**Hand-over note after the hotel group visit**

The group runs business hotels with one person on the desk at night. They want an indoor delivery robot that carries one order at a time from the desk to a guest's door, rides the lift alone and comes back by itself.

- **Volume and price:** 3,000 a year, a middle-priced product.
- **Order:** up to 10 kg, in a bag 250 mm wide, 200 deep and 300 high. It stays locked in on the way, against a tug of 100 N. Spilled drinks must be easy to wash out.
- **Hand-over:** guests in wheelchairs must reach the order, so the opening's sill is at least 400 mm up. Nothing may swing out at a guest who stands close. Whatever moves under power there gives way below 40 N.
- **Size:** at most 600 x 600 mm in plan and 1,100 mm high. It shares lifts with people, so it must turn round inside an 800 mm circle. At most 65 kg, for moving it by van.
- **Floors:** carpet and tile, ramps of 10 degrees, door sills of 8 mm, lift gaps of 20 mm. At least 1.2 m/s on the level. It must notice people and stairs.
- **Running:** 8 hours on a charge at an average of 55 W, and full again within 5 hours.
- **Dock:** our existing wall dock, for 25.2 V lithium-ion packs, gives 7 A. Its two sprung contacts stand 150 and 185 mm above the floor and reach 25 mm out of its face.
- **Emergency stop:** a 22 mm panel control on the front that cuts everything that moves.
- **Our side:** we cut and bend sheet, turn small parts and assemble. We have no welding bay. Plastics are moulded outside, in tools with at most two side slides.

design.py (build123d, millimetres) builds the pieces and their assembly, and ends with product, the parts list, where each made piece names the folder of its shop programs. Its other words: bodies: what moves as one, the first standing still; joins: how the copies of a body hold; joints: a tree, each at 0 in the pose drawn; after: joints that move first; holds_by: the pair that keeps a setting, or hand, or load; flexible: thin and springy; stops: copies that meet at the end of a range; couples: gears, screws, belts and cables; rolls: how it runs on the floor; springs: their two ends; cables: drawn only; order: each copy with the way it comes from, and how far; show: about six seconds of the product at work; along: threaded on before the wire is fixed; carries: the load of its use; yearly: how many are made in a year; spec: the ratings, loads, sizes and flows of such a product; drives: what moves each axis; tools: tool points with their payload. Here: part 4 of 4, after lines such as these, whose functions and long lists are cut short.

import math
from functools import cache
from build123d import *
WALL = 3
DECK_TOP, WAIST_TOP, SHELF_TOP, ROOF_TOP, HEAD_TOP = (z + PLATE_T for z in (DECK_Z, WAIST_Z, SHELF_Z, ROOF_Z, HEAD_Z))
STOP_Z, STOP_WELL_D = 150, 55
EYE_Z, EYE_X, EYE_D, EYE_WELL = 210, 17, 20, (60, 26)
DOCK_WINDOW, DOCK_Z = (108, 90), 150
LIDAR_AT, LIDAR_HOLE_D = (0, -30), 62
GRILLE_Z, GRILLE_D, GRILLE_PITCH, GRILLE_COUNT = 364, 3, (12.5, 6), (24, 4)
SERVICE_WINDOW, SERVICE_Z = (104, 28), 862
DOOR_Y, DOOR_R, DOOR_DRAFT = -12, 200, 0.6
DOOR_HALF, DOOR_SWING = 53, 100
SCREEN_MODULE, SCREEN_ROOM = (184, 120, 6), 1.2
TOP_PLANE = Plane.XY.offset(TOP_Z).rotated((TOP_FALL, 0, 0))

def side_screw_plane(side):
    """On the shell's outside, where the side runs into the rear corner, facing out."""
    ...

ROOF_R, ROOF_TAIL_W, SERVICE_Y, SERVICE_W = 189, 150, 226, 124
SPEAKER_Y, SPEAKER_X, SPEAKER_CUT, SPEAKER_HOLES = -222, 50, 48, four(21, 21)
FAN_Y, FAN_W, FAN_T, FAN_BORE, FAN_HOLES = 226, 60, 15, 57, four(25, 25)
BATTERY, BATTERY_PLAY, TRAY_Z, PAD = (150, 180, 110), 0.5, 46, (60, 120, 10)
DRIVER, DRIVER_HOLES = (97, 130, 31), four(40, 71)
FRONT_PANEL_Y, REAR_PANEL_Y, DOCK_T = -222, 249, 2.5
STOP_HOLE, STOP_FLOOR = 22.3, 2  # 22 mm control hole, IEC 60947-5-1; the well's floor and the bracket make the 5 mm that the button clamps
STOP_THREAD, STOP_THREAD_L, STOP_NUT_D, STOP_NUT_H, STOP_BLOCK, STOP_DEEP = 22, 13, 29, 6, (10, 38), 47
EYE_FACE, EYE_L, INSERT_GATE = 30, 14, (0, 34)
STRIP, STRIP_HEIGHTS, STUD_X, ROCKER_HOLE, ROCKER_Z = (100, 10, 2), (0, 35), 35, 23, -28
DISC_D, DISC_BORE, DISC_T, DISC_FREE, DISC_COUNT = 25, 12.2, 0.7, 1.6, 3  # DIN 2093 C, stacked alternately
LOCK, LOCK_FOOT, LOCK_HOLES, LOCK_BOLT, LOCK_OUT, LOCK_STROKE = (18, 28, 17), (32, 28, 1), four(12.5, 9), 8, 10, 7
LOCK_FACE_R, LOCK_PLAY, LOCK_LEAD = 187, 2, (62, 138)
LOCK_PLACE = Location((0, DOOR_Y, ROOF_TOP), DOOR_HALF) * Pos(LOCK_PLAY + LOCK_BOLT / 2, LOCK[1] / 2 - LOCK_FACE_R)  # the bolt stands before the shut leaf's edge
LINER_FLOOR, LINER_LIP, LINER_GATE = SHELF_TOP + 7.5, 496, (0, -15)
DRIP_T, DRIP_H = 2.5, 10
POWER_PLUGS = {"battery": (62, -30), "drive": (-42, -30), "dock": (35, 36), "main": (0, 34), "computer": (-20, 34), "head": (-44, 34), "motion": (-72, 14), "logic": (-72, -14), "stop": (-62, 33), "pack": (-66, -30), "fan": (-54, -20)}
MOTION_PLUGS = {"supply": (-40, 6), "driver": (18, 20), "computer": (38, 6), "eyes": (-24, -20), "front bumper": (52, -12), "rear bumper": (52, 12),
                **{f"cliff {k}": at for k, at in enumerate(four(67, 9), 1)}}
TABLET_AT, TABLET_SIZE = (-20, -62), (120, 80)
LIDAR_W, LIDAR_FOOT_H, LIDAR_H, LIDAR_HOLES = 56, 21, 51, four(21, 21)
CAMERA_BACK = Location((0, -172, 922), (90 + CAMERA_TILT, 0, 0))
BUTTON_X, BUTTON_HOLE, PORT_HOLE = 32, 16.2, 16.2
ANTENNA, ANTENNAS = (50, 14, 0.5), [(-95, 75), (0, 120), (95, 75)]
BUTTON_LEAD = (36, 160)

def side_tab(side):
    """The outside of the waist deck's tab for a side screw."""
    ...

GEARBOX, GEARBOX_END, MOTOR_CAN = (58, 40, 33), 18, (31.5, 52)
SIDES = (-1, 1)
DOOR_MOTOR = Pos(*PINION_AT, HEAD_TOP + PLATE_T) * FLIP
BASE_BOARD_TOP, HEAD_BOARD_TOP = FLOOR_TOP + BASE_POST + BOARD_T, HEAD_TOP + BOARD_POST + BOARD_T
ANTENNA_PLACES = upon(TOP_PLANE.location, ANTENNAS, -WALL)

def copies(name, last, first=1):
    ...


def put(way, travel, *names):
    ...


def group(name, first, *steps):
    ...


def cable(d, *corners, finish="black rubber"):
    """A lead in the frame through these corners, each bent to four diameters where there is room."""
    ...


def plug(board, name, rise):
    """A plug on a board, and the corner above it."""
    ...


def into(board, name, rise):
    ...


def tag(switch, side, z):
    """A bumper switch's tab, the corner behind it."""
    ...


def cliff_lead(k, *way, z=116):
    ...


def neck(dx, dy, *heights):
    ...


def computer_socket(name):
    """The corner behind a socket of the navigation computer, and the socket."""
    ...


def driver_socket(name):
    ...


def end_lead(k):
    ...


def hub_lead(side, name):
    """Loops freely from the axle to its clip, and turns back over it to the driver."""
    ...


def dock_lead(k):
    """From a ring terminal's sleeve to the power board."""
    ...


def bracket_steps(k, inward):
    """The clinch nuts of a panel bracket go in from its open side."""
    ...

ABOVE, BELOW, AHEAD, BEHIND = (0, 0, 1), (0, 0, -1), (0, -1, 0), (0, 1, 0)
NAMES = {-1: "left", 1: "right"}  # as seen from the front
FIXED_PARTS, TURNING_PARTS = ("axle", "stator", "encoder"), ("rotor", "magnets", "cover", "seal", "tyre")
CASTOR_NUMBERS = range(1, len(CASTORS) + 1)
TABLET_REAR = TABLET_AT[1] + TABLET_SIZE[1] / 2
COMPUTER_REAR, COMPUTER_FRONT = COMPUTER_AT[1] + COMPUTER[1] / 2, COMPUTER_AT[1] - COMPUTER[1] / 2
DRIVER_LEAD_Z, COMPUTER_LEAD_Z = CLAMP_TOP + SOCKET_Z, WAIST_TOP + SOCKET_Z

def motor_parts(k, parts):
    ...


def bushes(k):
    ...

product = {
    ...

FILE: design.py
    "tools": [{"on": "Drip tray-1", "at": [0, DOOR_Y, LINER_FLOOR + DRIP_T], "payload_kg": 10}],
    "carries": [{"on": ["Drip tray-1"], "newtons": 100}],
    "spec": {"grams": 55000, "size": [None, None, 950], "volts": 25.2, "watts": 55, "run_hours": 8},
    # Rails
    #   25.2 V battery, fuse F1 30 A on the power board. The dock's strips charge it at 7 A through diode D1 and fuse F2 10 A: 3.8 hours with 1.7 A going to the electronics.
    #   25.2 V drives, 24 A peak: F1, relay K1, servo driver. A resistor from the stopped rail charges the driver's capacitors before K1 closes.
    #   25.2 V switched, fuse F3 7.5 A and the main switch: both converters and the trunk to the door board.
    #   25.2 V stopped, 2 A: from the switched rail through the stop button's second contact, to the door's bridge, the lock's converter and that resistor.
    #   12 V 3 A, U1 of the power board: navigation computer, which feeds lidar and loudspeakers; the servo driver's logic;
    #     and through the stop button's first contact K1's coil, the servo driver's enable input and the fan.
    #   5 V 1 A, U2 of the power board: motion board, ultrasonic pair and cliff sensors.
    #   12 V 2 A, U1 of the door board: screen computer, which feeds screen and depth camera; LED strip; end switches.
    #   12 V 0.5 A, U3 of the door board, from the stopped rail: lock.
    # Motors and inputs
    #   Hub motors with their Hall sensors and encoders: servo driver, one lead each. They brake electrically, and have no holding brake.
    #     The driver's logic stays on when the drives are cut, so the release button frees the wheels over CAN then too.
    #   Stop button: cuts wheels, door, lock and fan. The motion board reads it and the drive rail, closes K1 again only on a start from the screen, and not if the rail stayed up.
    #   Bumper switches, three in series on each half, and four cliff sensors: motion board, which brakes and then lets the robot move only away.
    #   Dock: the lidar finds it, the motion board reads the strips' voltage, and the pack reports charge current, voltage and temperature.
    #   Door motor, 2.5 A stalled, and its encoder: bridge U2 of the door board, limited to 0.75 A, which is 25 N at the leaf's edge.
    #     The encoder misses a slip of the clutch, so each stroke ends on its end switch, which sets the count anew.
    #   Lock, 0.35 A: switch Q4 of the door board, on a timer of its own. It is full on for 0.2 s to draw the bolt, then pulsed at half duty
    #     until the door is shut again, since the coil bears its full power for seconds only. After a stop it is drawn anew before the door moves. End switches and service buttons: door board.
    #   CAN joins navigation computer, motion board, servo driver, pack and, in the trunk, the door board. Ethernet joins the two computers.
    "cables": [
        cable(8, (POWER_PLUGS["battery"][0], BATTERY[1] / 2, 140), *into("power", "battery", 140), finish="red rubber"),
        cable(3, (POWER_PLUGS["pack"][0], BATTERY[1] / 2, 140), *into("power", "pack", 140), finish="grey rubber"),
        cable(7, *plug("power", "drive", DRIVER_LEAD_Z), *driver_socket("drive"), finish="red rubber"),
        cable(3, *plug("power", "logic", DRIVER_LEAD_Z + 10), (-10, 130, DRIVER_LEAD_Z + 10), *driver_socket("logic")),
        *[hub_lead(side, NAMES[side]) for side in SIDES],
        *[cable(3, *dock_lead(k), finish=colour) for k, colour in enumerate(("black rubber", "red rubber"))],
        cable(4, (0, REAR_PANEL_Y - 22, DOCK_Z + ROCKER_Z + 3.5), *into("power", "main", DOCK_Z + ROCKER_Z + 3.5)),
        cable(5, *[(x, y, STOP_Z) for x, y in ((-5, FRONT_PANEL_Y - STOP_FLOOR + STOP_DEEP), (-5, -112), (-86, -112), (-86, 190))], *into("power", "stop", STOP_Z), finish="yellow rubber"),
        *[cable(2, *way, finish="yellow rubber") for way in (
            (*plug("motion", "rear bumper", 130), (84, -110, 130), (84, 120, 130), *tag(0, 1, 130)[::-1]),
            (*tag(0, -1, 92), (90, 218, 92), *tag(1, 1, 92)[::-1]),
            (*tag(1, -1, 92), (-90, 218, 92), *tag(2, 1, 92)[::-1]),
            (*tag(2, -1, 130), (-84, 120, 130), (-84, -110, 130), *into("motion", "rear bumper", 130)),
            (*plug("motion", "front bumper", 124), *tag(3, 1, 124)[::-1]),
            (*tag(3, -1, 94), (-90, -200, 94), *tag(4, 1, 94)[::-1]),
            (*tag(4, -1, 94), (90, -200, 94), *tag(5, 1, 94)[::-1]),
            (*tag(5, -1, 122), *into("motion", "front bumper", 122)))],
        cliff_lead(0), cliff_lead(1), *[cliff_lead(k, (side * 90, 150), (side * 86, -110), z=144) for k, side in enumerate(SIDES, 2)],  # the rear pair passes over the hub leads' loops
        cable(5, *plug("power", "motion", 138), (-86, 140, 138), (-86, -110, 138), *into("motion", "supply", 138)),
        cable(4, *plug("motion", "driver", DRIVER_LEAD_Z), (MOTION_PLUGS["driver"][0], -DRIVER[1] / 2, DRIVER_LEAD_Z), finish="grey rubber"),
        cable(3, (MOTION_PLUGS["eyes"][0], FRONT_PANEL_Y - EYE_FACE + EYE_L + WALL, EYE_Z), *into("motion", "eyes", EYE_Z), finish="grey rubber"),
        cable(4, *plug("motion", "computer", 206), (38, 60, 206), *neck(6, 0, 206, COMPUTER_LEAD_Z + 8), *computer_socket("CAN"), finish="grey rubber"),
        cable(5, *plug("power", "computer", 160), *neck(-6, 0, 200, COMPUTER_LEAD_Z + 8), *computer_socket("power"), finish="red rubber"),
        cable(4, *[(0, LIDAR_AT[1] + LIDAR_W / 2 + behind, DECK_TOP + LIDAR_FOOT_H / 2) for behind in (0, 40)], *neck(0, -6, DECK_TOP + LIDAR_FOOT_H / 2, COMPUTER_LEAD_Z + 16), *computer_socket("lidar")),
        *[cable(3, (x, SPEAKER_Y + 32, GRILLE_Z), (x, -150, GRILLE_Z), (x, -110, COMPUTER_LEAD_Z), (x, COMPUTER_FRONT, COMPUTER_LEAD_Z)) for x in (-SPEAKER_X, SPEAKER_X)],
        cable(2.5, *plug("power", "fan", 170), *neck(8, 6, 190, 330), (-55, FAN_Y - 10, 330), (-FAN_W / 2, FAN_Y - 10, 330)),
        cable(6, *plug("power", "head", 150), *neck(0, 6, 195, 360), (-5, 176, 430), (-5, 176, 918), (45, 118, 918), (110, 100, 918), *into("door", "supply", 918)),
        cable(5, *computer_socket("Ethernet")[::-1], (35, 130, 335), (5, 175, 400), (5, 175, 908), (36, 110, 902), (36, 40, 900), (20, 5, 900), (20, TABLET_REAR, 900), finish="blue rubber"),
        cable(3, (0, SERVICE_Y - 18, SERVICE_Z), (0, 184, SERVICE_Z), (0, 184, 902), (26, 120, 894), (26, 40, 894), (0, 10, 900), (0, TABLET_REAR, 900)),
        *[cable(2.5, (side * BUTTON_X, SERVICE_Y - 33, SERVICE_Z), (side * BUTTON_X, 180, SERVICE_Z), *[(BUTTON_LEAD[0] + 2 * side, BUTTON_LEAD[1], height) for height in (SERVICE_Z, z)],
                (125, 95, z), *into("door", "buttons", z)) for side, z in zip(SIDES, (911, 908))],
        cable(4, *[(DOOR_MOTOR * Pos(x, 0, -GEARBOX[2] / 2)).position for x in (-100, -122)], (-122, 30, 910), (50, 30, 914), *into("door", "motor", 914)),
        cable(2.5, *end_lead(0), (60, -120, 906), (112, -70, 910), *into("door", "shut", 910), finish="grey rubber"),
        cable(2.5, *end_lead(1), (140, 50, 910), *into("door", "open", 910), finish="grey rubber"),
        cable(2.5, *[(LOCK_PLACE * Pos(0, LOCK[1] / 2 + more, 3)).position for more in (0, 25)], (100, 80, ROOF_TOP + 3), (*LOCK_LEAD, ROOF_TOP + 3), (*LOCK_LEAD, 896),
              (56, 60, 896), (56, -44, 906), *into("door", "lock", 906)),
        cable(2, (144, -148, 881), (147, -145, 881), (147, -145, 874), (138, -136, 874), (136, -125, 893), (126, -70, 910), *into("door", "band", 910)),
        cable(3.5, *plug("door", "screen", 914), (78, TABLET_AT[1], 914), (60, TABLET_AT[1], 900), (TABLET_AT[0] + TABLET_SIZE[0] / 2, TABLET_AT[1], 900)),
        cable(4, *[(CAMERA_BACK * Pos(0, 0, -behind)).position for behind in (0, 16)], (TABLET_AT[0], -125, 900), (TABLET_AT[0], TABLET_AT[1] - TABLET_SIZE[1] / 2, 900)),
        # The screen's flat cable and the antennas' leads lie in loops, so that the cap lifts 160 with them plugged in.
        cable(0.5, (-55, TABLET_AT[1], HEAD_BOARD_TOP), *[(-55, y, z) for y, z in ((TABLET_AT[1], 914), (-148, 914), (-148, 926), (TABLET_AT[1], 926))],
              (TOP_PLANE.location * Pos(-55, TABLET_AT[1], -SCREEN_MODULE[2])).position, finish="#c88a30 plastic"),
        *[cable(1.2, (p * Pos(0, 0, -ANTENNA[2])).position, (x, y, 922 + 2 * k), (*loop, 922 + 2 * k), (-72, -50 - 4 * k, 920), (-72, -50 - 4 * k, HEAD_BOARD_TOP))
          for k, (p, (x, y), loop) in enumerate(zip(ANTENNA_PLACES, ANTENNAS, ((10, -10), (-130, 20), (-120, 10))))],
    ],
    "order": [
        {"put": ["Floor plate-1"]},
        *[put(BELOW, 30, [f"Castor {part}-{k}" for part in ("stem", "hood", "wheels")]) for k in CASTOR_NUMBERS],
        put(ABOVE, 20, copies("Castor nut", 6)),
        put(ABOVE, 20, copies("Guide rod", 4), copies("Base spacer", 4)),
        put(BELOW, 75, copies("Floor screw", 8)),
        put(ABOVE, 160, copies("Rebound washer", 4)),
        *[step for k in (1, 2) for step in (group(f"slider {k}", f"Slider-{k}", put(ABOVE, 15, bushes(k)[0]), put(BELOW, 40, bushes(k)[1])), put(ABOVE, 160, f"@slider {k}"))],
        put(ABOVE, 85, copies("Bump sleeve", 4)),
        put(ABOVE, 100, copies("Spring", 4)),
        put(ABOVE, 35, copies("Spring seat", 4)),  # with the sliders down, 23 N presses a seat under its groove
        put(ABOVE, 10, copies("Rod circlip", 4)),
        *[put(BELOW, 170, motor_parts(k, FIXED_PARTS + TURNING_PARTS)) for k in (1, 2)],
        put(BELOW, 80, copies("Axle cap", 2)),
        put(BELOW, 85, copies("Axle screw", 8)),
        put(ABOVE, 165, copies("Floor standoff", 6)),
        put(ABOVE, 115, copies("Lead clip", 2)),
        put(ABOVE, 120, copies("Clip screw", 2)),
        *[put(BELOW, 85, f"Rubber mount plates-{k}", f"Rubber mount body-{k}") for k in range(1, 9)],
        put(ABOVE, 170, copies("Bumper switch", 6), copies("Cliff sensor", 4)),
        put(ABOVE, 165, copies("Switch screw", 12), copies("Cliff screw", 8)),
        put(BELOW, 75, "Battery tray-1"),
        put(BELOW, 80, copies("Tray screw", 4)),
        put(ABOVE, 185, "Battery-1"),
        group("clamp", "Battery clamp-1", put(BELOW, 95, copies("Clamp nut", 4), "Battery pad-1"), put(ABOVE, 10, "Servo driver-1"), put(ABOVE, 40, copies("Driver screw", 4))),
        put(ABOVE, 155, "@clamp"),
        put(ABOVE, 160, copies("Clamp screw", 4)),
        put(ABOVE, 165, copies("Base standoff", 8)),
        put(ABOVE, 145, "Power board-1", "Motion board-1"),
        put(ABOVE, 150, copies("Board screw", 8)),
        group("eyes", "Sensor insert-1", put(BEHIND, 50, "Ultrasonic pair-1"), put(BEHIND, 40, "Sensor screw-1")),
        group("front panel", "Front bracket-1", *bracket_steps(1, 1), put(AHEAD, 10, "@eyes"), put(AHEAD, 60, copies("Panel screw", 4)),
              put(AHEAD, 65, "Stop button body-1", "Stop button head-1"), put(BEHIND, 30, "Stop button nut-1"), put(BEHIND, 25, "Stop button contacts-1")),
        *[group(f"strip {k}", f"Contact strip-{k}", put(BEHIND, 15, copies("Contact stud", 2 * k, 2 * k - 1))) for k in (1, 2)],
        group("dock", "Dock panel-1", put(BEHIND, 25, "@strip 1"), put(BEHIND, 25, "@strip 2"), put(AHEAD, 15, copies("Contact nut", 4)),
              *[put(AHEAD, 15, f"Terminal ring-{k}", f"Terminal sleeve-{k}") for k in (1, 2)], put(AHEAD, 15, copies("Terminal nut", 2)), put(BEHIND, 40, "Main switch-1")),
        group("rear panel", "Rear bracket-1", *bracket_steps(2, -1), put(BEHIND, 30, "@dock"), put(BEHIND, 25, copies("Panel screw", 6, 5))),
        put(ABOVE, 160, "@front panel"),
        put(ABOVE, 160, "@rear panel"),
        put(BELOW, 85, copies("Foot screw", 4)),
        group("deck", "Lidar deck-1", put(BELOW, 10, copies("Deck nut", 10)), put(ABOVE, 10, "Grommet-1"), put(ABOVE, 15, copies("Waist spacer", 4), copies("Cover standoff", 6), "Lidar-1"),
              put(BELOW, 25, copies("Waist screw", 4), copies("Lidar screw", 4))),
        put(ABOVE, 20, "@deck"),
        put(ABOVE, 85, copies("Deck screw", 8), copies("Bracket screw", 4)),
        *[step for k, way, pads in ((1, AHEAD, (6, 4)), (2, BEHIND, (3, 1))) for step in (group(f"bumper {k}", f"Bumper-{k}", put(ABOVE, 15, copies("Bumper pad", *pads))), put(way, 280, f"@bumper {k}"))],
        put(BELOW, 65, copies("Bumper screw", 8)),
        put(ABOVE, 75, "Base lid-1"),
        put(ABOVE, 75, copies("Lid screw", 4)),
        put(AHEAD, 280, "Front cover-1"),
        put(ABOVE, 55, copies("Cover screw", 4)),
        group("waist", "Waist deck-1", put(BELOW, 10, copies("Computer nut", 4)), put(BEHIND, 15, copies("Fan nut", 4)),
              *[{"put": [f"Side nut-{k}"], "path": [list(side_tab(side).z_dir * -5), [0, 0, 90]]} for k, side in enumerate(SIDES, 1)], put(ABOVE, 110, "Grommet-2"),
              put(AHEAD, 50, copies("Loudspeaker", 2)), put(AHEAD, 20, copies("Speaker screw", 8)), put(ABOVE, 90, "Fan-1"), put(AHEAD, 400, copies("Fan screw", 4)),
              *[put(side_screw_plane(side).z_dir, 25, f"Side standoff-{k}") for k, side in enumerate(SIDES, 1)],
              put(ABOVE, 105, copies("Bay post", 4), "Navigation computer-1"), put(BELOW, 25, copies("Bay screw", 4)), put(ABOVE, 180, copies("Computer screw", 4)),
              put(BELOW, 25, "Collar-1"), put(ABOVE, 190, copies("Collar screw", 6))),
        put(ABOVE, 20, "@waist"),
        put(ABOVE, 195, copies("Waist screw", 8, 5)),
        group("shelf", "Shelf plate-1", put(BELOW, 10, copies("Shelf nut", 5)), put(ABOVE, 10, "Grommet-3"), put(ABOVE, 15, "Door track-1"), put(ABOVE, 20, copies("Track screw", 5)),
              put(ABOVE, 20, copies("Post", 4)), put(BELOW, 25, copies("Post screw", 4))),
        put(ABOVE, 25, "@shelf"),
        put(ABOVE, 380, copies("Bay screw", 8, 5)),
        put(ABOVE, 365, "Liner-1"),  # the roof's screws hold it down later
        put(ABOVE, 360, "Drip tray-1"),
        group("roof", "Roof plate-1", put(ABOVE, 45, "Grommet-4"), put(BEHIND, 40, copies("Service button", 2), "Service port-1"), put(AHEAD, 430, copies("Panel nut", 3)),
              put(ABOVE, 45, "Spindle-1", copies("Head spacer", 3)), put(BELOW, 25, copies("Head screw", 4)),
              put(ABOVE, 45, "Valance-1"), put(ABOVE, 45, "Lock body-1", "Lock bolt-1"), put(ABOVE, 45, copies("Valance screw", 3), copies("Lock screw", 4))),
        put(ABOVE, 20, "@roof"),
        put(ABOVE, 60, copies("Post screw", 8, 5), copies("Roof screw", 4)),
        group("arm", "Door arm-1", put(BELOW, 10, copies("Arm nut", 4))),
        group("door", "Door hub-1", put(BELOW, 10, "Bearing inner ring-1", "Bearing outer ring-1"), put(ABOVE, 25, "Bearing sleeve-1"), put(ABOVE, 10, "Bearing inner ring-2", "Bearing outer ring-2"), put(ABOVE, 12, "@arm"),
              put(ABOVE, 10, "Sector gear-1"), put(ABOVE, 20, copies("Hub screw", 4)), put(AHEAD, 100, "Door leaf-1"), put(ABOVE, 15, copies("Leaf screw", 4))),
        put(ABOVE, 400, "@door"),
        put(ABOVE, 12, "Circlip-1"),
        group("head", "Head plate-1", put(BELOW, 10, copies("Head nut", 11)), put(ABOVE, 10, copies("Head nut", 13, 12), "Grommet-5", copies("Lead grommet", 4)),
              *[put(BELOW, 30, f"Door buffer plates-{k}", f"Door buffer body-{k}") for k in (1, 2)],
              put(BELOW, 20, copies("End switch", 2)), put(BELOW, 25, copies("End switch screw", 4))),
        put(ABOVE, 20, "@head"),
        # The clutch is run in on an arbor; the first nut sets it to slip at 1.5 N m, and the second is jammed against the first.
        group("clutch", "Clutch hub-1", *[put(BELOW, 35, name) for name in ("Clutch facing-1", "Pinion-1", "Clutch facing-2", "Clutch plate-1", *copies("Disc spring", DISC_COUNT), "Clutch shim-1", *copies("Clutch nut", 2))]),
        group("door drive", "Motor plate-1", put(ABOVE, 20, "Door gearbox-1", "Door motor-1", "Door motor shaft-1"), put(BELOW, 25, copies("Motor screw", 4)), put(BELOW, 20, "@clutch"),
              put((1, 0, 0), 30, "Set screw-1")),
        put(ABOVE, 45, "@door drive"),
        put(ABOVE, 55, copies("Motor plate screw", 4), copies("Head screw", 8, 5), copies("Board standoff", 8), copies("Cap standoff", 4)),
        put(ABOVE, 35, "Door board-1", "Screen computer-1"),
        put(ABOVE, 40, copies("Board screw", 16, 9)),
        group("shell", "Front shell-1", {"put": ["Door frame-1"], "path": [[0, 12, 0], [0, 0, -630]]}),
        put(ABOVE, 625, "@shell"),
        put(BEHIND, 160, "Rear shell-1"),
        *[put(side_screw_plane(side).z_dir, 45, f"Side screw-{k}") for k, side in enumerate(SIDES, 1)],
        group("band", "Light band-1", put(BELOW, 12, "LED strip-1")),
        put(ABOVE, 60, "@band"),
        put(ABOVE, 55, copies("Band screw", 3)),
        group("camera", "Camera bracket-1", put(Plane(CAMERA_BACK).z_dir, 20, "Depth camera-1"), put(-Plane(CAMERA_BACK).z_dir, 60, copies("Camera screw", 2))),
        put(ABOVE, 55, "@camera"),
        put(ABOVE, 60, copies("Camera screw", 4, 3)),
        group("screen", "Screen bezel-1", put(-TOP_PLANE.z_dir, 20, "Touchscreen-1")),
        group("cap", "Top cap-1", put(BELOW, 60, copies("Antenna", 3)), put(TOP_PLANE.z_dir, 20, "@screen")),
        put(ABOVE, 45, "@cap"),
        put(ABOVE, 35, copies("Cap screw", 4)),
        put(BEHIND, 280, "Rear cover-1"),  # last, once the battery is plugged in
        put(BEHIND, 30, copies("Rear screw", 4)),
    ],
    "show": [
        {"move": {"roll": 700}, "seconds": 1.6},
        {"light": True, "seconds": 0.4},
        {"move": {"lock": LOCK_STROKE}, "seconds": 0.2},
        {"move": {"door": DOOR_SWING}, "seconds": 1.7},
        {"light": True, "seconds": 0.6},
        {"move": {"door": 0}, "seconds": 1.7},
        {"move": {"lock": 0}, "seconds": 0.2},
    ],
}
